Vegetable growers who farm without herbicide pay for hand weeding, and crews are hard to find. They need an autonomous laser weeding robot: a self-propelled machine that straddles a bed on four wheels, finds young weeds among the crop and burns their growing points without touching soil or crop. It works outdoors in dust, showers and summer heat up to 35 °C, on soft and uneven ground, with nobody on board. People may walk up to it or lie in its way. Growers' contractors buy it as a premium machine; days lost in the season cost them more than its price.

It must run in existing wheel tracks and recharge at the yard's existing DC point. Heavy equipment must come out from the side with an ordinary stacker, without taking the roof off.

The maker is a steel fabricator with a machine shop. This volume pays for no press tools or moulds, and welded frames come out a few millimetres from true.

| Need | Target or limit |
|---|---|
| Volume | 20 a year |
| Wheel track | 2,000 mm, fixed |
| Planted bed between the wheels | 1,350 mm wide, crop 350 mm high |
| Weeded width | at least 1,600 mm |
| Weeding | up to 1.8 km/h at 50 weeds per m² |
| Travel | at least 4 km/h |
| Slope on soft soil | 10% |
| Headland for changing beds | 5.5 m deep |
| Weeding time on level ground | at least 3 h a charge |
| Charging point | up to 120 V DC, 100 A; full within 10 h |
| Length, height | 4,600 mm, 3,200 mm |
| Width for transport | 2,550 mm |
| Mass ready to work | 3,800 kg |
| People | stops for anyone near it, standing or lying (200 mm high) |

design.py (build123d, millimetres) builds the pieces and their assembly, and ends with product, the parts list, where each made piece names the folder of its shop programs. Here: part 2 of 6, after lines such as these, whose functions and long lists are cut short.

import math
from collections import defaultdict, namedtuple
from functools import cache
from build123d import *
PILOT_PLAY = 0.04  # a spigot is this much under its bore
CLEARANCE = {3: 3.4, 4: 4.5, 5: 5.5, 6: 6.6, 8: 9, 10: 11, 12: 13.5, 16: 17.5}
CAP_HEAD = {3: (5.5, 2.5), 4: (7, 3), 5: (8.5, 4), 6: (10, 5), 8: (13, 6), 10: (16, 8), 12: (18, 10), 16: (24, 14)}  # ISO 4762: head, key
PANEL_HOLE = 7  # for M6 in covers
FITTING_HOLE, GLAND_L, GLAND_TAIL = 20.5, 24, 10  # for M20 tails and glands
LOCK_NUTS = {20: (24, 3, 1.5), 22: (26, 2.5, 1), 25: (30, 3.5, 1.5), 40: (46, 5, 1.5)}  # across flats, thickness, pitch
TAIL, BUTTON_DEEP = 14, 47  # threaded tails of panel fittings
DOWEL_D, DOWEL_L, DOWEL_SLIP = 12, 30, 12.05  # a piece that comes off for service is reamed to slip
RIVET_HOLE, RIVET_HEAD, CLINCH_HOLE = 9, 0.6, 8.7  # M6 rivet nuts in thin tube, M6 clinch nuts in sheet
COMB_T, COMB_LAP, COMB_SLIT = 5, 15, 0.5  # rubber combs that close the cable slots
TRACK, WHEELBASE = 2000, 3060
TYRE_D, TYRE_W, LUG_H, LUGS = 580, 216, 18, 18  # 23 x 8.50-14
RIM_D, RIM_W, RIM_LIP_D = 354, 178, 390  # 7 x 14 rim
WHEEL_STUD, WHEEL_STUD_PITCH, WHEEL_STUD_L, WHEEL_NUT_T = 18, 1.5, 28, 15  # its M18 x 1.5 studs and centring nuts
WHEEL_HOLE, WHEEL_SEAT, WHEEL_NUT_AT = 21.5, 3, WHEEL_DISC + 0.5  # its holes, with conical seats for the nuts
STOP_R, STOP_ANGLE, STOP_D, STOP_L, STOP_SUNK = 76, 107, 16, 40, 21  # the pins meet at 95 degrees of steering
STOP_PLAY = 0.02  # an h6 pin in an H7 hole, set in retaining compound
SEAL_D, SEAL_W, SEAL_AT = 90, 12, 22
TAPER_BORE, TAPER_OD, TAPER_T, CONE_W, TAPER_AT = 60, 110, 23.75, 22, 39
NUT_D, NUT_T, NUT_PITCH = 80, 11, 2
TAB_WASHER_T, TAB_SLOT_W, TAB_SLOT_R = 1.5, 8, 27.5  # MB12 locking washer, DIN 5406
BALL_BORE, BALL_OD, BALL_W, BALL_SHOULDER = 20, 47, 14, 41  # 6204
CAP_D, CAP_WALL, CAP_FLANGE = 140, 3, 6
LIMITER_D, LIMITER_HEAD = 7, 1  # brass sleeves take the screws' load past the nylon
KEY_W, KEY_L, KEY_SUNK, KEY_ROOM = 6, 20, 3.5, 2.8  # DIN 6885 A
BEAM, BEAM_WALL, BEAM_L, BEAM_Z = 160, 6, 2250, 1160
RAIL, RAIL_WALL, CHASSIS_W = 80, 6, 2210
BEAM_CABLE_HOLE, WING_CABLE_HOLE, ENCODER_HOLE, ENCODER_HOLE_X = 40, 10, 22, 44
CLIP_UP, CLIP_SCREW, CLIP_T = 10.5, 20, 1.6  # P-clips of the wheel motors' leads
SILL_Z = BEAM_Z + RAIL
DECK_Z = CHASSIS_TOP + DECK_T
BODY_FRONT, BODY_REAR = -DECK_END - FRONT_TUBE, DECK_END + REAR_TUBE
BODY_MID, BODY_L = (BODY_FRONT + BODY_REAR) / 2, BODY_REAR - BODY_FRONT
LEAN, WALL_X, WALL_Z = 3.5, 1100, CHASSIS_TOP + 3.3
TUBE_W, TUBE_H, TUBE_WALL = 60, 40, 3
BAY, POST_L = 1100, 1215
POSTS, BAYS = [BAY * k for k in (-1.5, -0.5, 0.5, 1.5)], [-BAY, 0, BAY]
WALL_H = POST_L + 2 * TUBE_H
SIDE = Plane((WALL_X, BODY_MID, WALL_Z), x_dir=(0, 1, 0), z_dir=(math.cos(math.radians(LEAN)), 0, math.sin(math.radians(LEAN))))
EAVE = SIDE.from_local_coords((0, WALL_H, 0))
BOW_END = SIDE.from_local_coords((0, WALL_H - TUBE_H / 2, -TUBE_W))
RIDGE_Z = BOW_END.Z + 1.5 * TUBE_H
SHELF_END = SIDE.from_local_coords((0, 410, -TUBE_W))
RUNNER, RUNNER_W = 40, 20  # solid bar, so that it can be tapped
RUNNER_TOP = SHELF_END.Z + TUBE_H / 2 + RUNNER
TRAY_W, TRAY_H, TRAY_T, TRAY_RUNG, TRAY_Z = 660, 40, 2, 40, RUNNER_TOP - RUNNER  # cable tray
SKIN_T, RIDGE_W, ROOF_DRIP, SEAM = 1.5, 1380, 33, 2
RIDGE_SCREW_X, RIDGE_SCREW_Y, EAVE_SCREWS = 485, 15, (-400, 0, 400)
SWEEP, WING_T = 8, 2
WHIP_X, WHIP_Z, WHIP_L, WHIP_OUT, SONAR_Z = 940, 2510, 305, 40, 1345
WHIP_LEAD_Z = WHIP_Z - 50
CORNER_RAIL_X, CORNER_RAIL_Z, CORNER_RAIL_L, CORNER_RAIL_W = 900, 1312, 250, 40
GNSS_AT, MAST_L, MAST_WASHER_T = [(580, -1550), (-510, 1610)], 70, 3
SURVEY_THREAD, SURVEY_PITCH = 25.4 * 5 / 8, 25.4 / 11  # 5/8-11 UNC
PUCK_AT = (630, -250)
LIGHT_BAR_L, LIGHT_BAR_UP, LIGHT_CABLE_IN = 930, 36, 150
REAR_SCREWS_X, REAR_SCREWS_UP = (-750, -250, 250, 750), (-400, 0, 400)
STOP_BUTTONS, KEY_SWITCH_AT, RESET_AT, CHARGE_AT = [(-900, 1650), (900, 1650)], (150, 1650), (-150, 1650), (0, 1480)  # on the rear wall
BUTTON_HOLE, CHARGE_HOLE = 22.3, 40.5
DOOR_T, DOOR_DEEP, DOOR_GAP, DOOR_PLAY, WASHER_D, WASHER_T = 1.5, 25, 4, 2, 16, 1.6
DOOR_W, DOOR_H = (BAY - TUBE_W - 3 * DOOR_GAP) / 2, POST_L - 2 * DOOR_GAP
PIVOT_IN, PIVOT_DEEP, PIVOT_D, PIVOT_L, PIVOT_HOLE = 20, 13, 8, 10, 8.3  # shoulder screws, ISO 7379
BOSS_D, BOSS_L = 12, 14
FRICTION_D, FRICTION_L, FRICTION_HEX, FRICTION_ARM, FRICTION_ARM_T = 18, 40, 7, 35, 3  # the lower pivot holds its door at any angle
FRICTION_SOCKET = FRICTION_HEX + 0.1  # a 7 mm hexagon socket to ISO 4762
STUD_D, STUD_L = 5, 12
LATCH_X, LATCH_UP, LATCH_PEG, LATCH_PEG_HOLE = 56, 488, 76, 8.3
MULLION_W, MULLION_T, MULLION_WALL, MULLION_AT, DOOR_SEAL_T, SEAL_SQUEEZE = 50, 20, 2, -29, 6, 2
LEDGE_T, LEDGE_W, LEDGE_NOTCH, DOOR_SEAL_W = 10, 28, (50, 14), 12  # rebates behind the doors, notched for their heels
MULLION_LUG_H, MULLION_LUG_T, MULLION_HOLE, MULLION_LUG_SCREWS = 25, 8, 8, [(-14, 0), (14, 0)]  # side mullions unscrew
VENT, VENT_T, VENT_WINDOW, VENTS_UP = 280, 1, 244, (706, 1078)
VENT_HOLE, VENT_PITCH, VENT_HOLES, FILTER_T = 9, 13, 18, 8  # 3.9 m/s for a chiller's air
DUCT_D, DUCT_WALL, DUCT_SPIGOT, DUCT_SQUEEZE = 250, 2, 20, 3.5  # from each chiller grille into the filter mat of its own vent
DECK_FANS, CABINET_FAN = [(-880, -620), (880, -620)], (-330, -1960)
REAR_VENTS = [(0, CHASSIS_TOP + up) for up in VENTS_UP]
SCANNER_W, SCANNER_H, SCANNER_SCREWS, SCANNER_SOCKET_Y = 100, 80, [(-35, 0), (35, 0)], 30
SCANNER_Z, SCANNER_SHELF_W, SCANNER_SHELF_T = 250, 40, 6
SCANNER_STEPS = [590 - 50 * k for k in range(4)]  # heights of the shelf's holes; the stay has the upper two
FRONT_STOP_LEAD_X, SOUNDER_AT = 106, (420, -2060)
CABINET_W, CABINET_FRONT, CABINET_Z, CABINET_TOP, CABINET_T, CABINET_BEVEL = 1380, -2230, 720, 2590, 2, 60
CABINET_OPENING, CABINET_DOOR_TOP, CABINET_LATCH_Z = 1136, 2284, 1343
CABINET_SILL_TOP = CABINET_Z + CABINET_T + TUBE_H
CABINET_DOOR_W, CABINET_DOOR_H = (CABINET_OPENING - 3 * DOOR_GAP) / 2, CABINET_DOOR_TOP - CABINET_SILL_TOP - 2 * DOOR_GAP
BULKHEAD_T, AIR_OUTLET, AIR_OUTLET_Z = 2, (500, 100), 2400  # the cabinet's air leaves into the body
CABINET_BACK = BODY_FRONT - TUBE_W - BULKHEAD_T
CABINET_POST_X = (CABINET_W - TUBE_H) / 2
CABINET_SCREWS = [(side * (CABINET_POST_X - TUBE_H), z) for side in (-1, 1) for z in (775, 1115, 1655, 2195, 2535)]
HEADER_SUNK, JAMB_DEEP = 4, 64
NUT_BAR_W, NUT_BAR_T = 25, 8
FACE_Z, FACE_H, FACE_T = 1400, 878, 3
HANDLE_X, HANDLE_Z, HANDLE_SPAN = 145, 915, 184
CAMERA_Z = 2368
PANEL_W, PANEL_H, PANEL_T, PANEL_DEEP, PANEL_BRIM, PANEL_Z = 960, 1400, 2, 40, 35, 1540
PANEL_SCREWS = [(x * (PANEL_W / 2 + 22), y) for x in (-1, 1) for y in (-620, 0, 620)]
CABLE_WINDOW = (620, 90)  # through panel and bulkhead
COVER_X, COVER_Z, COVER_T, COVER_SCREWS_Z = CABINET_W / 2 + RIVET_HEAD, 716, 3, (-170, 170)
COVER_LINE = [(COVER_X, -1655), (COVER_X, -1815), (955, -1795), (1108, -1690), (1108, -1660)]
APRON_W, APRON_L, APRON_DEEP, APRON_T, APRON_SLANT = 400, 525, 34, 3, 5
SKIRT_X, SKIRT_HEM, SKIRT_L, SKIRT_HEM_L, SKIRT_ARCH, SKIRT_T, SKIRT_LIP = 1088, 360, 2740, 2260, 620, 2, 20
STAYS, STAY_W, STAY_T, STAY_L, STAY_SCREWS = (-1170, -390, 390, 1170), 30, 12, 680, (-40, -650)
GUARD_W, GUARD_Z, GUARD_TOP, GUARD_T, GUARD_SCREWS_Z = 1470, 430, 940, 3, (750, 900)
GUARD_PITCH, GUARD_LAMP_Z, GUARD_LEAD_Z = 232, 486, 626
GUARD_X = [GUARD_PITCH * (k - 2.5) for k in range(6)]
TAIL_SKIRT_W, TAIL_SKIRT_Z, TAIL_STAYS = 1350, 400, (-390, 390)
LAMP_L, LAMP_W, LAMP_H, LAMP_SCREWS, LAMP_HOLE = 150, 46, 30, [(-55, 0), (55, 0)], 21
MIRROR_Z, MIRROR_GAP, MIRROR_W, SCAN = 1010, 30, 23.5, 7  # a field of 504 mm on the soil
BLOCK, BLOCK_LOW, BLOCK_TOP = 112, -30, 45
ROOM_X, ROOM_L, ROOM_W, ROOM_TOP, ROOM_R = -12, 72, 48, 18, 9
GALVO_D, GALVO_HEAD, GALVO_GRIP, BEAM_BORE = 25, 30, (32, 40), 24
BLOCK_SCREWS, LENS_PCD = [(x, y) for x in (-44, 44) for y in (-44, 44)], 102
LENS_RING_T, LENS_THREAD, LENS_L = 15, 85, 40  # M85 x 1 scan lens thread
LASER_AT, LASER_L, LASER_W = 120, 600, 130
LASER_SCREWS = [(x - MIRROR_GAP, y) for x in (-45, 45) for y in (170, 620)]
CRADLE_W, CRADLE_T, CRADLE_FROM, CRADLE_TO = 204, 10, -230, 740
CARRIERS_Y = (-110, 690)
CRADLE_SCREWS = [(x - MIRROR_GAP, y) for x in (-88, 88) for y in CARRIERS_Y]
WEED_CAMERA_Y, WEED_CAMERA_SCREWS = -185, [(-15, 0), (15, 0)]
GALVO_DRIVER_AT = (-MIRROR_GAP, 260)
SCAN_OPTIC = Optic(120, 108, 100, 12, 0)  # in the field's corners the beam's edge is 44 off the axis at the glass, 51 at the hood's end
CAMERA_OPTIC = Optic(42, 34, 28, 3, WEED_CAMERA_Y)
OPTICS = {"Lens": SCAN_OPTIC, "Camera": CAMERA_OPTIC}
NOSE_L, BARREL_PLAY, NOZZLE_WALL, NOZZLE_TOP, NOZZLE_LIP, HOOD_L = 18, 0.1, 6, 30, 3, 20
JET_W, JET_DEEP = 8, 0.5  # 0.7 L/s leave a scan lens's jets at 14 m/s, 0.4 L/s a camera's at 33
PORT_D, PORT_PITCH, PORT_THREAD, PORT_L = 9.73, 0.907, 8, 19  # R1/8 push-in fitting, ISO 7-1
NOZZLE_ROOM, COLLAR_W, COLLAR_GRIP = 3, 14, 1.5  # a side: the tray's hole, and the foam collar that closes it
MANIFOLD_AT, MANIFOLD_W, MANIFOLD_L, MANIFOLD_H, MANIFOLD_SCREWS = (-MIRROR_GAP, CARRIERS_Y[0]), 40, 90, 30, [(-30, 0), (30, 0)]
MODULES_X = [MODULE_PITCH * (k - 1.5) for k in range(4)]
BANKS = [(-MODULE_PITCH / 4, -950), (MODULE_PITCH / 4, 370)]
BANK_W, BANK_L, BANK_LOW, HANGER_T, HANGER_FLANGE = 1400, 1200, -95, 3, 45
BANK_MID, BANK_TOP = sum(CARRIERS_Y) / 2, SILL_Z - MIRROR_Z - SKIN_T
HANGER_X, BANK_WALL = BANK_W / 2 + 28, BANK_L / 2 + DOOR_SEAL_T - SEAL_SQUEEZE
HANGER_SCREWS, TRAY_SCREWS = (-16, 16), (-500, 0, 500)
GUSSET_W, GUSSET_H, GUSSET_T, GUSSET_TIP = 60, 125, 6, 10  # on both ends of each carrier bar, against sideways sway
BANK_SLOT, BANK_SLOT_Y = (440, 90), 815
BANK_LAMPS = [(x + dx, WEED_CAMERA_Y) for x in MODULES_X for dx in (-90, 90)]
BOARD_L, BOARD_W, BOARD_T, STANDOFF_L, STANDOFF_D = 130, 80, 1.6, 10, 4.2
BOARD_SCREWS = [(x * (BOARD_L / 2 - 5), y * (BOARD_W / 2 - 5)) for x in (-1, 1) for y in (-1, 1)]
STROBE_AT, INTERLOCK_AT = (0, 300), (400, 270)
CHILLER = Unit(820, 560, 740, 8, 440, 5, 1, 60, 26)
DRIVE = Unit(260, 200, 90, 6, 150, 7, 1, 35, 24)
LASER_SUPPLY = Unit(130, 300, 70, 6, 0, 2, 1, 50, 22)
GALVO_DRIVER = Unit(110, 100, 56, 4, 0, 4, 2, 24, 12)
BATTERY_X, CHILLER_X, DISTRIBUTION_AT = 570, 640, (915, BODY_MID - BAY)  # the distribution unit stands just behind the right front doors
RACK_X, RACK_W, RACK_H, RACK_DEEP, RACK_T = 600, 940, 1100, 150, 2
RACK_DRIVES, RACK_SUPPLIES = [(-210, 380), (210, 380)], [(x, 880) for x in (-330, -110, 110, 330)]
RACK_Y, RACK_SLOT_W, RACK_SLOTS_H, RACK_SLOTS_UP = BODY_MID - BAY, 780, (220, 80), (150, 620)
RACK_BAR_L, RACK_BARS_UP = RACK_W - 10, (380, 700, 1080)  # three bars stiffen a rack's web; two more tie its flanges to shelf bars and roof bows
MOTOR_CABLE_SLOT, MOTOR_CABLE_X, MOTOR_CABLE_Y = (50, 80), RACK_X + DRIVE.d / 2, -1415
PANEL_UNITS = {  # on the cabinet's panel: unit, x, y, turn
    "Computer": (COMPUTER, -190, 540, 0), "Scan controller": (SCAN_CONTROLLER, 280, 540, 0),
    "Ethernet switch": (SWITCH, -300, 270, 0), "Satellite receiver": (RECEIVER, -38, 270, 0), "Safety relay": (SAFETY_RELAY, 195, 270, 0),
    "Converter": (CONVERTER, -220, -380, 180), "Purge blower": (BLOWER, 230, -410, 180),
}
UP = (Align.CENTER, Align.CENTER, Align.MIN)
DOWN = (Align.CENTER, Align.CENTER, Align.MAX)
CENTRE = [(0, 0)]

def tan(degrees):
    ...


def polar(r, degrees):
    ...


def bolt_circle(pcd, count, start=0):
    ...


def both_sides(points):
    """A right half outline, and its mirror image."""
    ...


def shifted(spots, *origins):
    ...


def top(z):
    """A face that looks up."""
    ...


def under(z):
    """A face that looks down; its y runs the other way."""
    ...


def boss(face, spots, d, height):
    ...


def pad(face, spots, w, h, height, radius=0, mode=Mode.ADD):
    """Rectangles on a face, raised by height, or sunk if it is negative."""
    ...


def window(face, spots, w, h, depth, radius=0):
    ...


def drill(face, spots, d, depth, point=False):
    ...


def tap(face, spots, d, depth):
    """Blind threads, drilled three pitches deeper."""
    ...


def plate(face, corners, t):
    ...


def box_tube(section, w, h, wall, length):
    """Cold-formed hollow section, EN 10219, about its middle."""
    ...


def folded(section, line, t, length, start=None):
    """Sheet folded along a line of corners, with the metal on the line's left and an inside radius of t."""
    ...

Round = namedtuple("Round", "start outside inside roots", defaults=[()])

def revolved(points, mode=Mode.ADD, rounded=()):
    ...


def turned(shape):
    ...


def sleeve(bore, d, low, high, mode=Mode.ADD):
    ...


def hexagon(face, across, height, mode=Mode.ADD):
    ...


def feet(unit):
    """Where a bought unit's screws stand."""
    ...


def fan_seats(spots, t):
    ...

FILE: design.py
def make_cable_tray():
    with BuildPart() as tray:
        folded(Plane.XZ, both_sides([(TRAY_W / 2, TRAY_H), (TRAY_W / 2, 0)])[::-1], TRAY_T, BAY - SEAM)
        window(top(TRAY_T), CENTRE, TRAY_W - TRAY_RUNG, BAY / 2 - TRAY_RUNG, TRAY_T, 10)
        window(top(TRAY_T), [(0, end * (3 * BAY / 8 - TRAY_RUNG / 4)) for end in (-1, 1)], TRAY_W - TRAY_RUNG, BAY / 4 - 1.5 * TRAY_RUNG, TRAY_T, 10)
    return tray.part


def pivots(opening):
    return [(side * (opening / 2 - DOOR_GAP - PIVOT_IN), TUBE_W / 2 - PIVOT_DEEP) for side in (-1, 1)]


def door_bar(length, opening, middles, toward):
    """The bar above or below pairs of doors, with the holes for their pivot bosses in the face toward them."""
    box_tube(Plane.YZ, TUBE_H, TUBE_W, TUBE_WALL, length)
    wall = Plane.XZ.offset(TUBE_H / 2 if toward < 0 else TUBE_WALL - TUBE_H / 2)
    drill(wall, shifted(pivots(opening), *[(x, 0) for x in middles]), BOSS_D, TUBE_WALL)


def make_sill():
    with BuildPart() as sill:
        door_bar(BODY_L, BAY - TUBE_W, BAYS, 1)
    return sill.part


def make_eave():
    with BuildPart() as eave:
        door_bar(BODY_L, BAY - TUBE_W, BAYS, -1)
        drill(top(TUBE_W / 2), [(bay + x, 0) for bay in BAYS for x in EAVE_SCREWS], RIVET_HOLE, TUBE_WALL)
    return eave.part


def make_cabinet_bar():
    with BuildPart() as bar:
        door_bar(CABINET_OPENING, CABINET_OPENING, [0], 1)
    return bar.part


def door_boss(bore):
    with BuildPart() as plug:
        sleeve(bore, BOSS_D, -BOSS_L, 0)
    return plug.part


def make_pivot_boss():
    return door_boss(6)


def make_socket_boss():
    with BuildPart() as socket:
        boss(under(0), CENTRE, BOSS_D, BOSS_L)
        hexagon(Plane.XY, FRICTION_SOCKET, -BOSS_L, Mode.SUBTRACT)
    return socket.part


def ledge(opening):
    """Backs the seal above or below a pair of doors; y counts outward from the doors' face."""
    with BuildPart() as bar:
        pad(top(-LEDGE_T / 2), [(0, MULLION_AT - LEDGE_W / 2)], opening - SEAM, LEDGE_W, LEDGE_T)
        window(top(LEDGE_T / 2), both_sides([(opening / 2, MULLION_AT)]), 2 * LEDGE_NOTCH[0], 2 * LEDGE_NOTCH[1], LEDGE_T, 10)
    return bar.part


def make_door_ledge():
    return ledge(BAY - TUBE_W)


def make_cabinet_ledge():
    return ledge(CABINET_OPENING)


def make_post():
    with BuildPart() as post:
        box_tube(Plane.ZX, TUBE_W, TUBE_W, TUBE_WALL, POST_L)
    return post.part


def make_rear_post():
    with BuildPart() as post:
        box_tube(Plane.ZX, TUBE_W, TUBE_W, TUBE_WALL, POST_L)
        drill(Plane.YZ.offset(TUBE_W / 2), [(y, 0) for y in REAR_SCREWS_UP], RIVET_HOLE, TUBE_WALL)
    return post.part


MULLION_L, CABINET_MULLION_L = POST_L - 2 * LEDGE_T - SEAM, CABINET_DOOR_TOP - CABINET_SILL_TOP - 2 * LEDGE_T
MULLION_LUGS = [(0, end * (POST_L - 2 * LEDGE_T - MULLION_LUG_H) / 2) for end in (-1, 1)]
MULLION_SCREWS = shifted(MULLION_LUG_SCREWS, *MULLION_LUGS)


def make_mullion():
    with BuildPart() as bar:
        box_tube(Plane.ZX, MULLION_T, MULLION_W, MULLION_WALL, MULLION_L)
        drill(top(MULLION_T / 2), MULLION_SCREWS, MULLION_HOLE, MULLION_T)
    return bar.part


def make_mullion_lug():
    with BuildPart() as lug:
        Box(MULLION_W, MULLION_LUG_H, MULLION_LUG_T, align=DOWN)
        drill(Plane.XY, MULLION_LUG_SCREWS, 6, MULLION_LUG_T)
    return lug.part


def make_cabinet_mullion():
    with BuildPart() as bar:
        box_tube(Plane.ZX, MULLION_T, MULLION_W, MULLION_WALL, CABINET_MULLION_L)
    return bar.part


def cross_bar(half, screws=()):
    """A bar between the side frames, mitred to their lean."""
    with BuildPart() as bar:
        box_tube(Plane.YZ, TUBE_W, TUBE_H, TUBE_WALL, 2 * half + TUBE_H)
        for side in (-1, 1):
            split(bisect_by=Plane((side * half, 0, 0), z_dir=(-side, 0, -tan(LEAN))))
        if screws:
            drill(Plane.ZX.offset(TUBE_W / 2), [(0, x) for x in screws], RIVET_HOLE, TUBE_WALL)
    return bar.part


def make_roof_bow():
    return cross_bar(BOW_END.X)


def make_rear_bow():
    return cross_bar(BOW_END.X, REAR_SCREWS_X)


def make_shelf_bar():
    return cross_bar(SHELF_END.X)


RIDGE_SCREWS = [(x * RIDGE_SCREW_X, y * RIDGE_SCREW_Y) for x in (-1, 1) for y in (-1, 1)]


def make_ridge_bar():
    with BuildPart() as bar:
        box_tube(Plane.YZ, TUBE_W, TUBE_H, TUBE_WALL, RIDGE_W - 10)
        drill(top(TUBE_H / 2), RIDGE_SCREWS, RIVET_HOLE, TUBE_WALL)
    return bar.part


COVER_MID = (COVER_Z + SILL_Z - COVER_T) / 2


def cabinet_post(side):
    with BuildPart() as post:
        box_tube(top((CABINET_Z + RIDGE_Z) / 2), TUBE_H, TUBE_W, TUBE_WALL, RIDGE_Z - CABINET_Z)
        drill(Plane.ZX.offset(TUBE_W / 2), [(z, 0) for z in GUARD_SCREWS_Z], RIVET_HOLE, TUBE_WALL)
        drill(Plane((side * TUBE_H / 2, 0, COVER_MID), x_dir=(0, 0, 1), z_dir=(side, 0, 0)), [(z, 0) for z in COVER_SCREWS_Z], RIVET_HOLE, TUBE_WALL)
    return post.part


def make_left_cabinet_post():
    return cabinet_post(-1)


def make_right_cabinet_post():
    return cabinet_post(1)


# ---------------------------------------------------------------- roof, walls and doors

# The seams of roof, end walls, deck and cabinet are closed with a bead of sealant, which is not drawn
ROOF_EDGE, ROOF_EAVE = [SIDE.from_local_coords((0, up, RIVET_HEAD)) for up in (WALL_H - ROOF_DRIP, WALL_H + RIVET_HEAD)]
ROOF_Z = RIDGE_Z + RIVET_HEAD  # covers lie on the heads of their rivet nuts
ROOF_LINE = both_sides([(ROOF_EDGE.X, ROOF_EDGE.Z), (ROOF_EAVE.X, ROOF_EAVE.Z), (RIDGE_W / 2, ROOF_Z)])[::-1]
ROOF_TOP = ROOF_Z + SKIN_T
BOWS_Y = [BODY_MID + y for y in POSTS]
LIGHT_CABLES = [(0, BOWS_Y[0] + LIGHT_CABLE_IN), (0, BOWS_Y[-1] - LIGHT_CABLE_IN)]


def wing_plane(side):
    """The inner face of a front wing: it follows the corner post's lean and sweeps forward to the cabinet."""
    corner = SIDE.from_local_coords((-BODY_L / 2, 0, 0))
    out = SIDE.z_dir * tan(SWEEP) + Vector(0, -1, 0)
    out = Vector(side * out.X, out.Y, out.Z)
    return Plane((side * corner.X, corner.Y, corner.Z), x_dir=Vector(0, 0, 1).cross(out), z_dir=out)


def on_wing(side, x, z):
    """The wing's own coordinates of the point that lies x from the middle and z high."""
    plane = wing_plane(side)
    o, n = plane.origin, plane.z_dir
    p = plane.to_local_coords(Vector(side * x, o.Y - (n.X * (side * x - o.X) + n.Z * (z - o.Z)) / n.Y, z))
    return p.X, p.Y


def roof(front, rear):
    with BuildPart() as sheet:
        folded(Plane.XZ, ROOF_LINE, SKIN_T, rear - front, -rear)
        drill(top(ROOF_TOP), shifted(RIDGE_SCREWS, *[(0, y) for y in BOWS_Y]), PANEL_HOLE, SKIN_T)
        drill(top(ROOF_TOP), [*GNSS_AT, *LIGHT_CABLES, PUCK_AT], FITTING_HOLE, SKIN_T)
        drip = SIDE.offset(RIVET_HEAD + SKIN_T)
        for face in (drip, Plane(Pos(0, 2 * BODY_MID) * Rot(0, 0, 180) * drip.location)):
            drill(face, [(bay + x, WALL_H - TUBE_H / 2) for bay in BAYS for x in EAVE_SCREWS], PANEL_HOLE, 2 * SKIN_T)
        if front < BODY_FRONT:  # the front edge follows the wings
            for side in (-1, 1):
                slope = Plane((side * RIDGE_W / 2, front, ROOF_Z), x_dir=(side * (EAVE.X - RIDGE_W / 2), 0, EAVE.Z - RIDGE_Z),
                              z_dir=(side * (RIDGE_Z - EAVE.Z), 0, EAVE.X - RIDGE_W / 2))
                run = EAVE.X - RIDGE_W / 2 - 10
                back = side * run * tan(SWEEP)
                with BuildSketch(slope):
                    Polygon((4, 0), (run + 4, back), (run + 60, back), (run + 60, 0), align=None)
                extrude(amount=2 * ROOF_DRIP, both=True, mode=Mode.SUBTRACT)
    return sheet.part


def make_front_roof():
    return roof(CABINET_BACK - 8, BOWS_Y[1] - SEAM / 2)


def make_middle_roof():
    return roof(BOWS_Y[1] + SEAM / 2, BOWS_Y[2] - SEAM / 2)


def make_rear_roof():
    return roof(BOWS_Y[2] + SEAM / 2, BODY_REAR + 10)


def make_front_wing():
    inner = CABINET_W / 2
    corners = [(inner, SILL_Z + 0.5), (CHASSIS_W / 2 - 1, SILL_Z + 0.5), (EAVE.X - 1, EAVE.Z), (inner, RIDGE_Z)]
    with BuildPart() as wing:
        plate(Plane.XY, [on_wing(1, x, z) for x, z in corners], WING_T)
        drill(top(WING_T), [on_wing(1, WHIP_X, SONAR_Z)], FITTING_HOLE, WING_T)
        drill(top(WING_T), [on_wing(1, WHIP_X, WHIP_LEAD_Z)], WING_CABLE_HOLE, WING_T)
    return wing.part


def make_aerial_bracket():
    with BuildPart() as bracket:
        folded(Plane.YZ, [(0, WHIP_OUT + 20), (0, 0), (40, 0)], COVER_T, 50)
        drill(Plane.XZ, [(0, WHIP_OUT)], FITTING_HOLE, COVER_T)
    return bracket.part


def make_corner_rail():
    with BuildPart() as rail:
        folded(Plane.XY, [(0, 0), (CORNER_RAIL_L, 0), (CORNER_RAIL_L, CORNER_RAIL_W)], COVER_T, CORNER_RAIL_W)
    return rail.part


MAST = Round(-TAIL, [(20, -2.5), (17.5, 0), (40, 6), (30, MAST_L), (12.8, MAST_L + 4), (SURVEY_THREAD, MAST_L + 16)], [(8.5, MAST_L + 16)])  # M20 x 1.5 tail; 5/8-11 survey thread


def make_antenna_mast():
    with BuildPart() as mast:
        turned(MAST)
    return mast.part


def make_bulkhead():
    with BuildPart() as wall:
        plate(Plane.XY, both_sides([(CABINET_W / 2, CABINET_Z), (CABINET_W / 2, RIDGE_Z)]), BULKHEAD_T)
        face = top(BULKHEAD_T)
        drill(face, CABINET_SCREWS, CLEARANCE[8], BULKHEAD_T)
        drill(face, shifted(PANEL_SCREWS, (0, PANEL_Z)), CLINCH_HOLE, BULKHEAD_T)
        window(face, [(0, AIR_OUTLET_Z)], *AIR_OUTLET, BULKHEAD_T, 20)
        window(face, [(0, PANEL_Z)], *CABLE_WINDOW, BULKHEAD_T, 20)
    return wall.part


REAR_POST_SCREWS = [SIDE.from_local_coords((0, WALL_H / 2 + up, -TUBE_W / 2)) for up in REAR_SCREWS_UP]
REAR_SCREWS = both_sides([(p.X, p.Z) for p in REAR_POST_SCREWS]) + [(x, z) for x in REAR_SCREWS_X for z in (SILL_Z + RAIL / 2, BOW_END.Z)]


def make_rear_wall():
    with BuildPart() as wall:
        plate(Plane.XY, both_sides([(CHASSIS_W / 2 - 1, SILL_Z), (EAVE.X - 1, EAVE.Z), (RIDGE_W / 2, RIDGE_Z)]), SKIN_T)
        drill(top(SKIN_T), REAR_SCREWS, PANEL_HOLE, SKIN_T)
        drill(top(SKIN_T), [*STOP_BUTTONS, KEY_SWITCH_AT, RESET_AT], BUTTON_HOLE, SKIN_T)  # IEC 60947-5-1, 22 mm
        drill(top(SKIN_T), [CHARGE_AT], CHARGE_HOLE, SKIN_T)
        window(top(SKIN_T), REAR_VENTS, VENT_WINDOW, VENT_WINDOW, SKIN_T, 6)
    return wall.part


def door_pan(w, h, latch):
    """A door about the middle of its outer face: the latch at the given place, the pivots at the other edge."""
    cut = 2 * (2 * DOOR_T + 0.5)  # corner reliefs
    folded(Plane.XZ, both_sides([(w / 2, -DOOR_DEEP), (w / 2, 0)]), DOOR_T, h - cut)
    folded(Plane.YZ, both_sides([(h / 2, -DOOR_DEEP), (h / 2, 0)]), DOOR_T, w - cut)
    drill(Plane.XZ.offset(h / 2), [(-math.copysign(w / 2 - PIVOT_IN, latch[0]), -PIVOT_DEEP)], PIVOT_HOLE, h)
    drill(Plane.XZ.offset(h / 2), [(-math.copysign(w / 2 - PIVOT_IN - FRICTION_ARM, latch[0]), -PIVOT_DEEP)], STUD_D, DOOR_T)
    drill(Plane.XY, [latch], BUTTON_HOLE, DOOR_T)
    drill(Plane.XY, [(latch[0], latch[1] - LATCH_PEG)], LATCH_PEG_HOLE, DOOR_T)


DOOR_MID = TUBE_H + DOOR_GAP + DOOR_H / 2
DOOR_VENTS = [(0, up - DOOR_MID) for up in VENTS_UP]
CABINET_DOOR_MID = CABINET_SILL_TOP + DOOR_GAP + CABINET_DOOR_H / 2


def on_door(hand, w, x, y):
    """A place x from the line where a pair of doors meets, in the left (-1) or right (1) door's coordinates."""
    return hand * (x - (w + DOOR_GAP) / 2), y


def side_door(hand, vented):
    with BuildPart() as door:
        door_pan(DOOR_W, DOOR_H, on_door(hand, DOOR_W, LATCH_X, LATCH_UP - DOOR_MID))
        if vented:
            window(Plane.XY, DOOR_VENTS, VENT_WINDOW, VENT_WINDOW, DOOR_T, 6)
    return door.part


def make_left_door():
    return side_door(-1, False)


def make_right_door():
    return side_door(1, False)


def make_left_vent_door():
    return side_door(-1, True)


def make_right_vent_door():
    return side_door(1, True)


def handle_screws(hand):
    return [on_door(hand, CABINET_DOOR_W, HANDLE_X + end * HANDLE_SPAN / 2, HANDLE_Z - CABINET_DOOR_MID) for end in (-1, 1)]


def cabinet_door(hand):
    with BuildPart() as door:
        door_pan(CABINET_DOOR_W, CABINET_DOOR_H, on_door(hand, CABINET_DOOR_W, LATCH_X, CABINET_LATCH_Z - CABINET_DOOR_MID))
        drill(Plane.XY, handle_screws(hand), CLEARANCE[6], DOOR_T)
    return door.part


def make_left_cabinet_door():
    return cabinet_door(-1)


def make_right_cabinet_door():
    return cabinet_door(1)


def make_face_panel():
    with BuildPart() as face:
        pad(Plane.XY, CENTRE, CABINET_DOOR_W - DOOR_GAP, FACE_H, FACE_T, 1)
    return face.part


def make_vent_panel():
    with BuildPart() as vent:
        with BuildSketch():
            Rectangle(VENT, VENT)
            with GridLocations(VENT_PITCH, VENT_PITCH, VENT_HOLES, VENT_HOLES):
                Rectangle(VENT_HOLE, VENT_HOLE, mode=Mode.SUBTRACT)
        extrude(amount=VENT_T)
    return vent.part


def make_vent_filter():
    with BuildPart() as mat:
        pad(Plane.XY, CENTRE, VENT, VENT + VENTS_UP[1] - VENTS_UP[0], -FILTER_T)  # behind both vents of a door
    return mat.part


def seal_strip(w, length):
    """Closed-cell foam: upright on each mullion and on each door's heel, level on each ledge."""
    with BuildPart() as strip:
        pad(Plane.XY, CENTRE, w, length, DOOR_SEAL_T)
    return strip.part


def make_door_seal():
    return seal_strip(DOOR_SEAL_W, POST_L - 2 * LEDGE_T)


def make_cabinet_seal():
    return seal_strip(DOOR_SEAL_W, CABINET_MULLION_L)


def make_heel_seal():
    return seal_strip(DOOR_SEAL_W, POST_L - 2 * DOOR_SEAL_T)


def make_cabinet_heel_seal():
    return seal_strip(DOOR_SEAL_W, CABINET_DOOR_TOP - CABINET_SILL_TOP - 2 * DOOR_SEAL_T)


def make_pivot_seal():
    """Round a boss, from the heel's strip to the ledge's; the door's flange turns on it."""
    deep = -MULLION_AT - SEAL_SQUEEZE
    with BuildPart() as foam:
        pad(Plane.XY, [(0, PIVOT_DEEP + MULLION_AT + deep / 2)], 2 * (LEDGE_NOTCH[0] - DOOR_GAP - PIVOT_IN), deep, DOOR_SEAL_T)
        drill(top(DOOR_SEAL_T), CENTRE, WASHER_D + 1, DOOR_SEAL_T)
    return foam.part


def make_ledge_seal():
    return seal_strip(LEDGE_T, BAY - TUBE_W - 2 * LEDGE_NOTCH[0])


def make_cabinet_ledge_seal():
    return seal_strip(LEDGE_T, CABINET_OPENING - 2 * LEDGE_NOTCH[0])


DUCT_X = CHILLER_X + CHILLER.h / 2
DUCT_ENDS = [SIDE.from_local_coords((0, up, DUCT_SQUEEZE - DOOR_T - FILTER_T)) for up in VENTS_UP]
INTAKE_DUCT_L, EXHAUST_DUCT_L = [round(end.X - DUCT_X) for end in DUCT_ENDS]
GRILLES = [[(side * (DOOR_W + DOOR_GAP) / 2, end.Z - RUNNER_TOP) for side in (-1, 1)] for end in DUCT_ENDS]  # air in below, out above


def duct(length):
    """A tube along x, mitred to the doors' lean."""
    with BuildPart() as tube:
        with BuildSketch(Plane.YZ):
            Circle(DUCT_D / 2)
            Circle(DUCT_D / 2 - DUCT_WALL, mode=Mode.SUBTRACT)
        extrude(amount=2 * length)
        split(bisect_by=Plane((length, 0, 0), z_dir=-SIDE.z_dir))
    return tube.part


def make_intake_duct():
    return duct(INTAKE_DUCT_L)


def make_exhaust_duct():
    return duct(EXHAUST_DUCT_L)


# ---------------------------------------------------------------- cabinet, covers and skirts

CABINET_PLAN = [(CABINET_W / 2 - CABINET_BEVEL, CABINET_FRONT), (CABINET_W / 2, CABINET_FRONT + CABINET_BEVEL), (CABINET_W / 2, CABINET_BACK)]
CABINET_MID = (CABINET_Z + CABINET_TOP) / 2


def make_cabinet_side():
    jamb = CABINET_OPENING / 2
    line = [(jamb, CABINET_FRONT + JAMB_DEEP), (jamb, CABINET_FRONT), *CABINET_PLAN, (CABINET_W / 2 - 2 * TUBE_H, CABINET_BACK)]
    with BuildPart() as shell:
        folded(Plane.XY, line, CABINET_T, CABINET_TOP - CABINET_Z - 2 * CABINET_T)
        drill(Plane.ZX.offset(CABINET_BACK), [(z - CABINET_MID, x) for x, z in CABINET_SCREWS], CLEARANCE[8], CABINET_T)
    return shell.part


def make_nut_bar():
    with BuildPart() as bar:
        Box(NUT_BAR_W, CABINET_TOP - CABINET_Z - TUBE_W, NUT_BAR_T, align=UP)
        drill(top(NUT_BAR_T), [(0, z - CABINET_MID) for x, z in CABINET_SCREWS if x > 0], 8, NUT_BAR_T)
    return bar.part


def make_cabinet_lid():
    with BuildPart() as lid:
        plate(Plane.XY, both_sides(CABINET_PLAN), CABINET_T)
        fillet(lid.edges().filter_by(Axis.Z), 2 * CABINET_T)
    return lid.part


def make_cabinet_floor():
    blank = make_cabinet_lid()
    with BuildPart() as floor:
        add(blank)
        fan_seats([CABINET_FAN], CABINET_T)
        drill(top(CABINET_T), [SOUNDER_AT], BUTTON_HOLE, CABINET_T)
    return floor.part

def make_cabinet_header():
    with BuildPart() as header:
        plate(Plane.XY, both_sides([(CABINET_OPENING / 2, CABINET_DOOR_TOP + TUBE_H), (CABINET_OPENING / 2, CABINET_TOP - CABINET_T)]), CABINET_T)
        drill(top(CABINET_T), [(0, CAMERA_Z)], FITTING_HOLE, CABINET_T)
    return header.part


PANEL_NUTS = [spot for unit, x, y, _ in PANEL_UNITS.values() for spot in shifted(feet(unit), (x, y))]
RACK_NUTS = shifted(feet(DRIVE), *RACK_DRIVES) + shifted(feet(LASER_SUPPLY), *RACK_SUPPLIES)


def make_mounting_panel():
    half = [(PANEL_W / 2 + PANEL_BRIM, PANEL_T), (PANEL_W / 2, PANEL_T), (PANEL_W / 2, PANEL_DEEP)]
    with BuildPart() as panel:
        folded(Plane.XZ, both_sides(half), PANEL_T, PANEL_H)
        face = top(PANEL_DEEP)
        drill(top(PANEL_T), PANEL_SCREWS, PANEL_HOLE, PANEL_T)
        window(face, CENTRE, *CABLE_WINDOW, PANEL_T, 20)
        drill(face, PANEL_NUTS, CLINCH_HOLE, PANEL_T)
        drill(face, shifted(BOARD_SCREWS, INTERLOCK_AT), STANDOFF_D, PANEL_T)
    return panel.part


def make_drive_rack():
    with BuildPart() as rack:
        folded(Plane.XZ, both_sides([(RACK_W / 2, -RACK_DEEP), (RACK_W / 2, 0)]), RACK_T, RACK_H, -RACK_H)
        drill(Plane.XY, RACK_NUTS, CLINCH_HOLE, RACK_T)
        for up, h in zip(RACK_SLOTS_UP, RACK_SLOTS_H):
            window(Plane.XY, [(0, up)], RACK_SLOT_W, h, RACK_T, 20)
    return rack.part


def make_rack_bar():
    with BuildPart() as bar:
        box_tube(Plane.ZX, MULLION_T, MULLION_W, MULLION_WALL, RACK_BAR_L)
    return bar.part


COVER_CORNER = [Vector(*corner) for corner in COVER_LINE[2:4]]
COVER_BUTTON = Plane((COVER_CORNER[0] + COVER_CORNER[1]) / 2, x_dir=(0, 0, 1), z_dir=(COVER_CORNER[1] - COVER_CORNER[0]).cross(Vector(0, 0, 1)))


def make_corner_cover():
    with BuildPart() as cover:
        folded(Plane.XY, COVER_LINE, COVER_T, 2 * (COVER_MID - COVER_Z))
        drill(Plane.YZ.offset(COVER_X + COVER_T), [(BODY_FRONT - TUBE_W / 2, z) for z in COVER_SCREWS_Z], PANEL_HOLE, COVER_T)
        drill(COVER_BUTTON, CENTRE, BUTTON_HOLE, COVER_T)  # a stop button within reach from the front and the side
    return cover.part


def make_corner_lid():
    with BuildPart() as lid:
        plate(Plane.XY, COVER_LINE, COVER_T)
        fillet(lid.edges().filter_by(Axis.Z), 2 * COVER_T)
    return lid.part


def make_rear_apron():
    with BuildPart() as apron:
        folded(Plane.XY, both_sides([(APRON_W / 2, -APRON_DEEP), (APRON_W / 2, 0)]), APRON_T, APRON_L, -APRON_L)
        split(bisect_by=Plane((0, -APRON_T / 2, -0.2), z_dir=(0, tan(APRON_SLANT), -1)))
    return apron.part


def make_skirt_stay():
    with BuildPart() as stay:
        pad(Plane.XY, [(0, -STAY_L / 2)], STAY_T, STAY_L, -STAY_W)
        tap(Plane.XY, [(0, y) for y in STAY_SCREWS], 6, 12)
        tap(under(-STAY_W), [(0, BEAM_Z - z) for z in SCANNER_STEPS[:2]], 6, 12)
    return stay.part


SCANNER_ASIDE = SKIRT_X - SKIRT_T - STAY_W - TRACK / 2  # from the wheel track to the stays
SHELF_FACE = Plane((SCANNER_ASIDE - SCANNER_SHELF_T, 0, -SCANNER_Z), x_dir=(0, 0, 1), z_dir=(-1, 0, 0))
SHELF_HOLES = [(z, 0) for z in SCANNER_STEPS]


def make_scanner_shelf():
    line = [(-SCANNER_W / 2, 0), (SCANNER_ASIDE, 0), (SCANNER_ASIDE, SCANNER_STEPS[0] - SCANNER_Z + SCANNER_SHELF_W / 2)]
    with BuildPart() as shelf:
        folded(Plane.XZ, line, SCANNER_SHELF_T, SCANNER_SHELF_W)
        drill(top(SCANNER_SHELF_T), SCANNER_SCREWS, PANEL_HOLE, SCANNER_SHELF_T)
        drill(SHELF_FACE, SHELF_HOLES, PANEL_HOLE, SCANNER_SHELF_T)
    return shelf.part


def skirt(outline, stays):
    """A flat sheet on its stays: half its outline, as (along, height above the soil)."""
    with BuildPart() as sheet:
        plate(Plane.XY, both_sides([(x, z - BEAM_Z) for x, z in outline]), SKIRT_T)
        fillet(sheet.edges().filter_by(Axis.Z), 15)
        drill(top(SKIRT_T), [(x, y) for x in stays for y in STAY_SCREWS], CLEARANCE[6] + 1.4, SKIRT_T)  # room to grow in the sun
    return sheet.part


def make_side_skirt():
    """A lip is folded outward along the hem and up both wheel arches."""
    hem = [(SKIRT_HEM_L / 2, SKIRT_HEM + 3 * SKIRT_T), (SKIRT_L / 2, SKIRT_ARCH)]
    blank, corners = skirt([*hem, (SKIRT_L / 2, BEAM_Z - 1)], STAYS), [Vector(x, z - BEAM_Z) for x, z in both_sides(hem[::-1])]
    with BuildPart() as sheet:
        add(blank)
        for a, b in zip(corners, corners[1:]):
            section = Plane((a + b) / 2, x_dir=Vector(0, 0, 1).cross(b - a), z_dir=b - a)
            folded(section, [(-SKIRT_T, 0), (3 * SKIRT_T, 0), (3 * SKIRT_T, SKIRT_LIP)], SKIRT_T, round((b - a).length) - SKIRT_LIP)
    return sheet.part


def make_tail_skirt():
    return skirt([(TAIL_SKIRT_W / 2, TAIL_SKIRT_Z), (TAIL_SKIRT_W / 2, BEAM_Z - 1)], TAIL_STAYS)


GUARD_SCREWS = both_sides([(CABINET_POST_X, z) for z in GUARD_SCREWS_Z])
GUARD_LAMPS = [(x, GUARD_LAMP_Z) for x in GUARD_X]


def make_front_guard():
    with BuildPart() as guard:
        pad(Plane.XY, [(0, (GUARD_Z + GUARD_TOP) / 2)], GUARD_W, GUARD_TOP - GUARD_Z, GUARD_T, 15)
        face = top(GUARD_T)
        drill(face, GUARD_SCREWS + shifted(LAMP_SCREWS, *GUARD_LAMPS), PANEL_HOLE, GUARD_T)
        drill(face, GUARD_LAMPS, LAMP_HOLE, GUARD_T)
    return guard.part


# ---------------------------------------------------------------- laser banks: made pieces

FIRST_GALVO = Plane((-MIRROR_GAP, 0, 0), x_dir=(1, 1, 0), z_dir=(0, 0, 1))  # x: the mirror's normal; z: toward the motor
SECOND_GALVO = Plane((0, 0, 0), x_dir=(-1, 0, -1), z_dir=(0, -1, 0))
GALVO_SET_SCREWS = [Plane((-BLOCK / 2, 0, GALVO_GRIP[0]), z_dir=(-1, 0, 0)), Plane((0, -GALVO_GRIP[1], BLOCK_LOW), z_dir=(0, 0, -1))]
SPACER = Round(-8, [(BEAM_BORE - PILOT_PLAY, 0), (34, LASER_AT - BLOCK / 2), (BEAM_BORE - PILOT_PLAY, LASER_AT - BLOCK / 2 + 8)],
               [(18, LASER_AT - BLOCK / 2 + 8)])
LENS_RING = Round(0, [(BLOCK + 2, LENS_RING_T)], [(LENS_THREAD, LENS_RING_T)])
LENS_SCREWS = bolt_circle(LENS_PCD, 3)


def nozzle_cup(optic):
    return Round(-HOOD_L, [(optic.barrel + 2 * NOZZLE_WALL, NOZZLE_TOP)], [(optic.barrel, -NOZZLE_LIP), (optic.glass, 0), (optic.barrel, NOZZLE_TOP)])


def jet_ends(optic):
    """Radii of a notch's two centres: inside the lip, and under the room round the nose."""
    return optic.glass / 2 - JET_W, (optic.barrel - JET_W - 1) / 2


PORT_Z, NOZZLE_SCREW_Z = NOSE_L / 2, (NOSE_L + NOZZLE_TOP) / 2


def make_scan_block():
    with BuildPart() as block:
        pad(top(BLOCK_LOW), CENTRE, BLOCK, BLOCK, BLOCK_TOP - BLOCK_LOW)
        window(under(BLOCK_LOW), [(ROOM_X, 0)], ROOM_L, ROOM_W, ROOM_TOP - BLOCK_LOW, ROOM_R)
        drill(top(BLOCK_TOP), [(-MIRROR_GAP, 0)], GALVO_D, BLOCK_TOP)
        drill(Plane.XZ.offset(BLOCK / 2), CENTRE, GALVO_D, BLOCK / 2)
        drill(Plane.ZX.offset(BLOCK / 2), [(0, -MIRROR_GAP)], BEAM_BORE, BLOCK / 2)
        for face in GALVO_SET_SCREWS:
            drill(face, CENTRE, 6, 24)
        tap(top(BLOCK_TOP), BLOCK_SCREWS, 6, 12)
        tap(under(BLOCK_LOW), LENS_SCREWS, 4, 12)
    return block.part


def make_beam_spacer():
    with BuildPart() as spacer:
        turned(SPACER)
    return spacer.part


def make_lens_ring():
    with BuildPart() as ring:
        turned(LENS_RING)
        drill(top(LENS_RING_T), LENS_SCREWS, CLEARANCE[4], LENS_RING_T)
    return ring.part


def nozzle(optic):
    """It slides over the barrel until its lip meets the lens's rim; port and set screw lie toward +x."""
    (inner, outer), wall = jet_ends(optic), Plane.YZ.offset(optic.barrel / 2 + NOZZLE_WALL)
    with BuildPart() as cup:
        turned(nozzle_cup(optic))
        with BuildSketch():
            with PolarLocations((inner + outer) / 2, optic.jets, 180 / optic.jets):
                SlotCenterToCenter(outer - inner, JET_W)
        extrude(amount=-JET_DEEP, mode=Mode.SUBTRACT)
        drill(wall, [(0, PORT_Z)], PORT_D, 2 * NOZZLE_WALL)
        drill(wall, [(0, NOZZLE_SCREW_Z)], 6, 2 * NOZZLE_WALL)
    return cup.part


def make_lens_nozzle():
    return nozzle(SCAN_OPTIC)


def make_camera_nozzle():
    return nozzle(CAMERA_OPTIC)


def collar(optic):
    d = optic.barrel + 2 * NOZZLE_WALL
    with BuildPart() as foam:
        pad(Plane.XY, CENTRE, d + 2 * COLLAR_W, d + 2 * COLLAR_W, DOOR_SEAL_T, d / 2)
        drill(top(DOOR_SEAL_T), CENTRE, d - 2 * COLLAR_GRIP, DOOR_SEAL_T)
    return foam.part


def make_lens_collar():
    return collar(SCAN_OPTIC)


def make_camera_collar():
    return collar(CAMERA_OPTIC)


def make_bank_corner_seal():
    return seal_strip(DOOR_SEAL_W, BANK_TOP - BANK_LOW)


def make_bank_lid_seal():
    return seal_strip(BANK_W + HANGER_T - DOOR_SEAL_W, DOOR_SEAL_W)


def make_cradle():
    with BuildPart() as cradle:
        pad(Plane.XY, [(-MIRROR_GAP, (CRADLE_FROM + CRADLE_TO) / 2)], CRADLE_W, CRADLE_TO - CRADLE_FROM, CRADLE_T, 12)
        face = top(CRADLE_T)
        drill(face, CRADLE_SCREWS + LASER_SCREWS, CLEARANCE[8], CRADLE_T)
        drill(face, BLOCK_SCREWS, CLEARANCE[6], CRADLE_T)
        drill(face, shifted(WEED_CAMERA_SCREWS, (0, WEED_CAMERA_Y)), CLEARANCE[4], CRADLE_T)
        drill(face, shifted(feet(GALVO_DRIVER), GALVO_DRIVER_AT), GALVO_DRIVER.screw, CRADLE_T)
        drill(face, [(0, WEED_CAMERA_Y)], 16, CRADLE_T)  # the camera's socket
        drill(face, [(-MIRROR_GAP, 0)], 38, CRADLE_T)  # the first galvanometer
    return cradle.part


def make_carrier_bar():
    with BuildPart() as bar:
        Box(BANK_W, RUNNER_W, RUNNER)
        tap(under(-RUNNER / 2), [(module + x, 0) for module in MODULES_X for x, y in CRADLE_SCREWS if y < 0], 8, 17)
        tap(under(-RUNNER / 2), shifted(MANIFOLD_SCREWS, (MANIFOLD_AT[0], 0)), 6, 12)
    return bar.part


def make_carrier_gusset():
    with BuildPart() as gusset:
        plate(Plane.XY, [(0, 0), (GUSSET_W, 0), (GUSSET_W, GUSSET_TIP), (GUSSET_TIP, GUSSET_H), (0, GUSSET_H)], GUSSET_T)
    return gusset.part


def make_bank_hanger():
    inner, outer = BANK_W / 2, BANK_W / 2 + HANGER_FLANGE
    with BuildPart() as hanger:
        folded(Plane.XZ, [(outer, BANK_TOP), (inner, BANK_TOP), (inner, BANK_LOW), (outer, BANK_LOW)], HANGER_T, BANK_L)
        drill(top(BANK_TOP), [(HANGER_X, y + dy - BANK_MID) for y in CARRIERS_Y for dy in HANGER_SCREWS], PANEL_HOLE, HANGER_T)
        drill(under(BANK_LOW), [(HANGER_X, y) for y in TRAY_SCREWS], CLINCH_HOLE, HANGER_T)
    return hanger.part


BANK_SCREWS = both_sides([(HANGER_X, y + dy) for y in CARRIERS_Y for dy in HANGER_SCREWS])
BANK_TRAY_SCREWS = both_sides([(HANGER_X, BANK_MID + y) for y in TRAY_SCREWS])
BANK_LAMP_SCREWS = shifted([(y, x) for x, y in LAMP_SCREWS], *BANK_LAMPS)


def make_bank_lid():
    with BuildPart() as lid:
        pad(Plane.XY, [(0, BANK_MID)], BANK_W + 2 * HANGER_FLANGE, 2 * (BANK_WALL + SKIN_T) + DOOR_SEAL_W, SKIN_T, 5)
        drill(top(SKIN_T), BANK_SCREWS, PANEL_HOLE, SKIN_T)
        window(top(SKIN_T), [(-BANKS[0][0], BANK_SLOT_Y)], *BANK_SLOT, SKIN_T, 20)
    return lid.part


def make_bank_tray():
    front, rear = BANK_MID - BANK_WALL - SKIN_T, BANK_MID + BANK_WALL + SKIN_T
    low, high = BANK_LOW - SKIN_T, BANK_TOP - DOOR_SEAL_T + SEAL_SQUEEZE
    with BuildPart() as tray:
        folded(Plane.YZ, [(front, high), (front, low), (rear, low), (rear, high)], SKIN_T, BANK_W + 2 * HANGER_FLANGE)
        face = top(BANK_LOW)
        drill(face, BANK_TRAY_SCREWS + BANK_LAMP_SCREWS, PANEL_HOLE, SKIN_T)
        for optic in OPTICS.values():
            drill(face, [(x, optic.y) for x in MODULES_X], optic.barrel + 2 * (NOZZLE_WALL + NOZZLE_ROOM), SKIN_T)
        drill(face, BANK_LAMPS, LAMP_HOLE, SKIN_T)
        drill(face, shifted(BOARD_SCREWS, STROBE_AT), STANDOFF_D, SKIN_T)
    return tray.part


BANK_COMB = Plane((0, BANKS[0][1] + BANK_SLOT_Y, DECK_Z))
MOTOR_COMB = Plane((MOTOR_CABLE_X, MOTOR_CABLE_Y, DECK_Z), x_dir=(0, 1, 0), z_dir=(0, 0, 1))
WINDOW_COMB = Plane((0, CABINET_BACK + BULKHEAD_T, PANEL_Z), x_dir=(-1, 0, 0), z_dir=(0, 1, 0))


def comb(face, w, h):
    """Closes a slot and grips its leads; each is pushed into its hole through a slit."""
    with BuildPart() as rubber:
        pad(Plane.XY, CENTRE, w + 2 * COMB_LAP, h + 2 * COMB_LAP, COMB_T, 5)
        for x, y, d in crossings(face, w, h):
            drill(top(COMB_T), [(x, y)], d, COMB_T)
            window(top(COMB_T), [(x, y + h)], COMB_SLIT, 2 * h, COMB_T)
    return rubber.part


def make_bank_comb():
    return comb(BANK_COMB, *BANK_SLOT)


def make_motor_comb():
    return comb(MOTOR_COMB, *MOTOR_CABLE_SLOT[::-1])


def make_window_comb():
    return comb(WINDOW_COMB, *CABLE_WINDOW)


def bare_board():
    with BuildPart() as board:
        pad(Plane.XY, CENTRE, BOARD_L, BOARD_W, BOARD_T)
        drill(top(BOARD_T), BOARD_SCREWS, 3.2, BOARD_T)
    return board.part


def make_strobe_board():
    return bare_board()


def make_interlock_board():
    return bare_board()


# ---------------------------------------------------------------- standard parts

def shank(d, length):
    revolved([(0, 0), (d / 2, 0), (d / 2, 0.12 * min(d, 5) - length), (d / 2 - 0.12 * min(d, 5), -length), (0, -length)])


def make_cap_screw(d, length):
    head, key = CAP_HEAD[d]
    with BuildPart() as screw:
        revolved([(0, 0), (head / 2, 0), (head / 2, 0.9 * d), (0.44 * head, d), (0, d)])
        shank(d, length)
        hexagon(top(d), key, -0.55 * d, Mode.SUBTRACT)
    return screw.part


def make_button_screw(length):
    with BuildPart() as screw:
        revolved([(0, 0), (5.25, 0), (5.25, 0.5), (4.7, 1.4), (2.6, 3.3), (0, 3.3)])
        shank(6, length)
        hexagon(top(3.3), 4, -2, Mode.SUBTRACT)
    return screw.part


def make_wheel_nut():
    with BuildPart() as nut:
        with Locations((0, 0, -WHEEL_SEAT)):
            Cone(WHEEL_HOLE / 2, WHEEL_HOLE / 2 + WHEEL_SEAT, WHEEL_SEAT, align=UP)
        boss(Plane.XY, CENTRE, 28, 3)
        hexagon(Plane.XY, 24, WHEEL_NUT_T)
        drill(top(WHEEL_NUT_T), CENTRE, WHEEL_STUD, WHEEL_NUT_T + WHEEL_SEAT)
    return nut.part


def make_clinch_stud():
    with BuildPart() as stud:
        boss(Plane.XY, CENTRE, STUD_D, STUD_L)
    return stud.part


def make_stud_nut():
    with BuildPart() as nut:
        hexagon(Plane.XY, 8, 4.7)
        boss(Plane.XY, CENTRE, 7.5, 6.2)
        drill(top(6.2), CENTRE, STUD_D, 6.2)
    return nut.part


def make_set_screw():
    with BuildPart() as screw:
        shank(6, 12)
        hexagon(Plane.XY, 3, -3.5, Mode.SUBTRACT)
    return screw.part


def pin(d, length):
    with BuildPart() as steel:
        revolved([(0, 0), (0.4 * d, 0), (d / 2, d / 10), (d / 2, length - d / 10), (0.4 * d, length), (0, length)])
    return steel.part


def make_dowel():
    return pin(DOWEL_D, DOWEL_L)


def make_stop_pin():
    return pin(STOP_D - STOP_PLAY, STOP_L)


def make_pivot_screw():
    with BuildPart() as pivot:
        revolved([(0, -11), (2.4, -11), (3, -10.4), (3, -2.6), (2.3, -2), (2.3, 0), (PIVOT_D / 2, 0), (PIVOT_D / 2, PIVOT_L), (6.5, PIVOT_L),
                  (6.5, PIVOT_L + 5.5), (0, PIVOT_L + 5.5)])
        hexagon(top(PIVOT_L + 5.5), 4, -3.3, Mode.SUBTRACT)
    return pivot.part


def make_rivet_nut():
    with BuildPart() as nut:
        revolved([(3, -13.9), (RIVET_HOLE / 2, -13.9), (RIVET_HOLE / 2, 0), (4.95, 0), (4.95, RIVET_HEAD), (3.6, RIVET_HEAD), (3.6, -7.4), (3, -7.4)])
    return nut.part


def make_clinch_nut():
    with BuildPart() as nut:
        revolved([(3, -0.9), (CLINCH_HOLE / 2, -0.9), (CLINCH_HOLE / 2, 0), (5.5, 0), (5.5, 4), (3, 4)])
    return nut.part


def make_o_ring(bore, cord):
    with BuildPart() as ring:  # its round cord is drawn with eight sides
        revolved(shifted(bolt_circle(cord, 8), ((bore + cord) / 2, 0)))
    return ring.part


def make_compression_limiter():
    with BuildPart() as limiter:
        sleeve(CLEARANCE[5], LIMITER_D, -CAP_FLANGE, 0)
        sleeve(CLEARANCE[5], 11, 0, LIMITER_HEAD)
    return limiter.part


def make_tab_washer():
    with BuildPart() as washer:  # one outer tab is bent into the nut once the play is set; drawn flat
        with BuildSketch():
            Circle(36.5)
            with PolarLocations(39, 17):
                Rectangle(8, 7)
            Circle(TAPER_BORE / 2 + 0.1, mode=Mode.SUBTRACT)
            with Locations((-TAB_SLOT_R - 0.1, 0)):
                Rectangle(5, TAB_SLOT_W - 0.2, align=(Align.MAX, Align.CENTER))
        extrude(amount=TAB_WASHER_T)
    return washer.part


def make_washer(bore, d, t):
    with BuildPart() as washer:
        sleeve(bore, d, 0, t)
    return washer.part


def make_shaft_key():
    with BuildPart() as key:
        with BuildSketch():
            SlotOverall(KEY_L, KEY_W)
        extrude(amount=KEY_W)
    return key.part


def make_lock_nut(d):
    across, t, _ = LOCK_NUTS[d]
    with BuildPart() as nut:
        hexagon(Plane.XY, across, t)
        drill(top(t), CENTRE, d, t)
    return nut.part


def make_standoff():
    with BuildPart() as standoff:
        sleeve(3, STANDOFF_D, 0, STANDOFF_L)
    return standoff.part


def make_cable_bush(hole, length, *leads):
    """leads: (x, diameter) of each."""
    with BuildPart() as bush:
        boss(Plane.XY, CENTRE, hole + 8, 1.5)
        boss(under(0), CENTRE, hole, length)
        for x, d in leads:
            drill(top(1.5), [(x, 0)], d, length + 1.5)
    return bush.part


def make_cable_clip():
    with BuildPart() as clip:
        pad(Plane.XY, [((CLIP_SCREW + 8) / 2, 0)], CLIP_SCREW + 8, 15, CLIP_T)
        boss(Plane.XZ.offset(-7.5), [(0, CLIP_UP)], 2 * CLIP_UP - 0.4, 15)
        drill(Plane.XZ.offset(7.5), [(0, CLIP_UP)], WHEEL_LEAD.d, 15)
        drill(top(CLIP_T), [(CLIP_SCREW, 0)], CLEARANCE[6], CLIP_T)
    return clip.part


def make_cable_gland(d, *leads):
    """leads: (x, diameter) of each."""
    r = d / 2
    with BuildPart() as gland:
        revolved([(0, -GLAND_TAIL), (r, -GLAND_TAIL), (r, 8), (r + 1.5, 8), (r + 1.5, 20), (r - 1.5, GLAND_L), (0, GLAND_L)])
        hexagon(Plane.XY, LOCK_NUTS[d][0], 5)
        for x, lead in leads:
            drill(top(GLAND_L), [(x, 0)], lead, GLAND_L + GLAND_TAIL)
    return gland.part


def make_ball_bearing_inner():
    with BuildPart() as ring:
        sleeve(BALL_BORE, 28.6, 0, BALL_W)
    return ring.part


def make_ball_bearing_outer():
    with BuildPart() as ring:
        sleeve(28.8, BALL_OD, 0, BALL_W)
    return ring.part


def make_taper_bearing_cup():
    with BuildPart() as cup:
        revolved([(45.42, 0), (TAPER_OD / 2 - 1.5, 0), (TAPER_OD / 2, 1.5), (TAPER_OD / 2, 19), (50.49, 19)])
    return cup.part


def make_taper_bearing_cone():
    bore = TAPER_BORE / 2
    with BuildPart() as cone:
        revolved([(41.3, 3), (42.7, 3), (47, 21), (45.6, 21)])  # cage
        with PolarLocations(42.5, 19), Locations(Location((0, 0, 12.1), (0, 13.1, 0))):
            Cone(5.65, 6.1, 15)  # rollers
        revolved([(bore, TAPER_T - CONE_W), (36.4, TAPER_T - CONE_W), (36.4, 4.6), (35.1, 4.6), (38.1, 19.6), (42.2, 19.6), (42.2, TAPER_T), (bore + 2, TAPER_T), (bore, TAPER_T - 2)])
    return cone.part


def make_shaft_seal():
    lip, out = SEAL_D / 2, TAPER_OD / 2
    with BuildPart() as seal:
        revolved([(out - 0.7, 0), (out, 1.2), (out, SEAL_W - 1.2), (out - 0.7, SEAL_W), (out - 2.8, SEAL_W), (out - 2.8, 3.4), (lip + 3.6, 3.4),
                  (lip + 4.3, 11.4), (lip + 2.8, 11.4), (lip, 8.6), (lip + 2.5, 3.4), (lip + 2.6, 0)])
    return seal.part


def make_bearing_nut():
    with BuildPart() as nut:
        revolved([(TAPER_BORE / 2, 0), (36.5, 0), (NUT_D / 2, 2), (NUT_D / 2, NUT_T), (TAPER_BORE / 2, NUT_T)])
        with PolarLocations(NUT_D / 2, 4):
            Box(6, 7, NUT_T, align=UP, mode=Mode.SUBTRACT)
    return nut.part


# ---------------------------------------------------------------- bought units

def tyre_lug(side):
    crown, half = TYRE_D / 2, TYRE_W / 2
    with BuildPart() as lug:
        sleeve(TYRE_D - 2 * LUG_H - 56, TYRE_D, -half - 1, half + 1)
        with BuildSketch(Plane.YZ):
            Polygon(*[(y, side * z) for y, z in ((6, -14), (40, -14), (88, 50), (112, half), (76, half), (54, 52))][::side], align=None)
        extrude(amount=crown + 1, mode=Mode.INTERSECT)
    return lug.part


def make_tyre():
    tread, half, bead, shoulder = TYRE_D / 2 - LUG_H, TYRE_W / 2 - 2, RIM_D / 2, 24
    pair = [tyre_lug(1), tyre_lug(-1).rotate(Axis.Z, 180 / LUGS)]
    wall = [(tread - 14, RIM_W / 2 - 14), (bead, RIM_W / 2 - 14), (bead, RIM_W / 2), (RIM_LIP_D / 2 + 1, RIM_W / 2), (bead + 30, half - 5), (bead + 46, half),
            *shifted([polar(shoulder, angle) for angle in (90, 60, 30, 0)], (tread - shoulder, half - shoulder))]
    with BuildPart() as tyre:
        revolved([*[(r, -z) for r, z in wall[1:]], *wall[:0:-1]])
        with PolarLocations(0, LUGS, start_angle=-4):
            add(pair)
        revolved([*wall[:2], *[(r, -z) for r, z in wall[1::-1]]], Mode.SUBTRACT)  # air
    return tyre.part
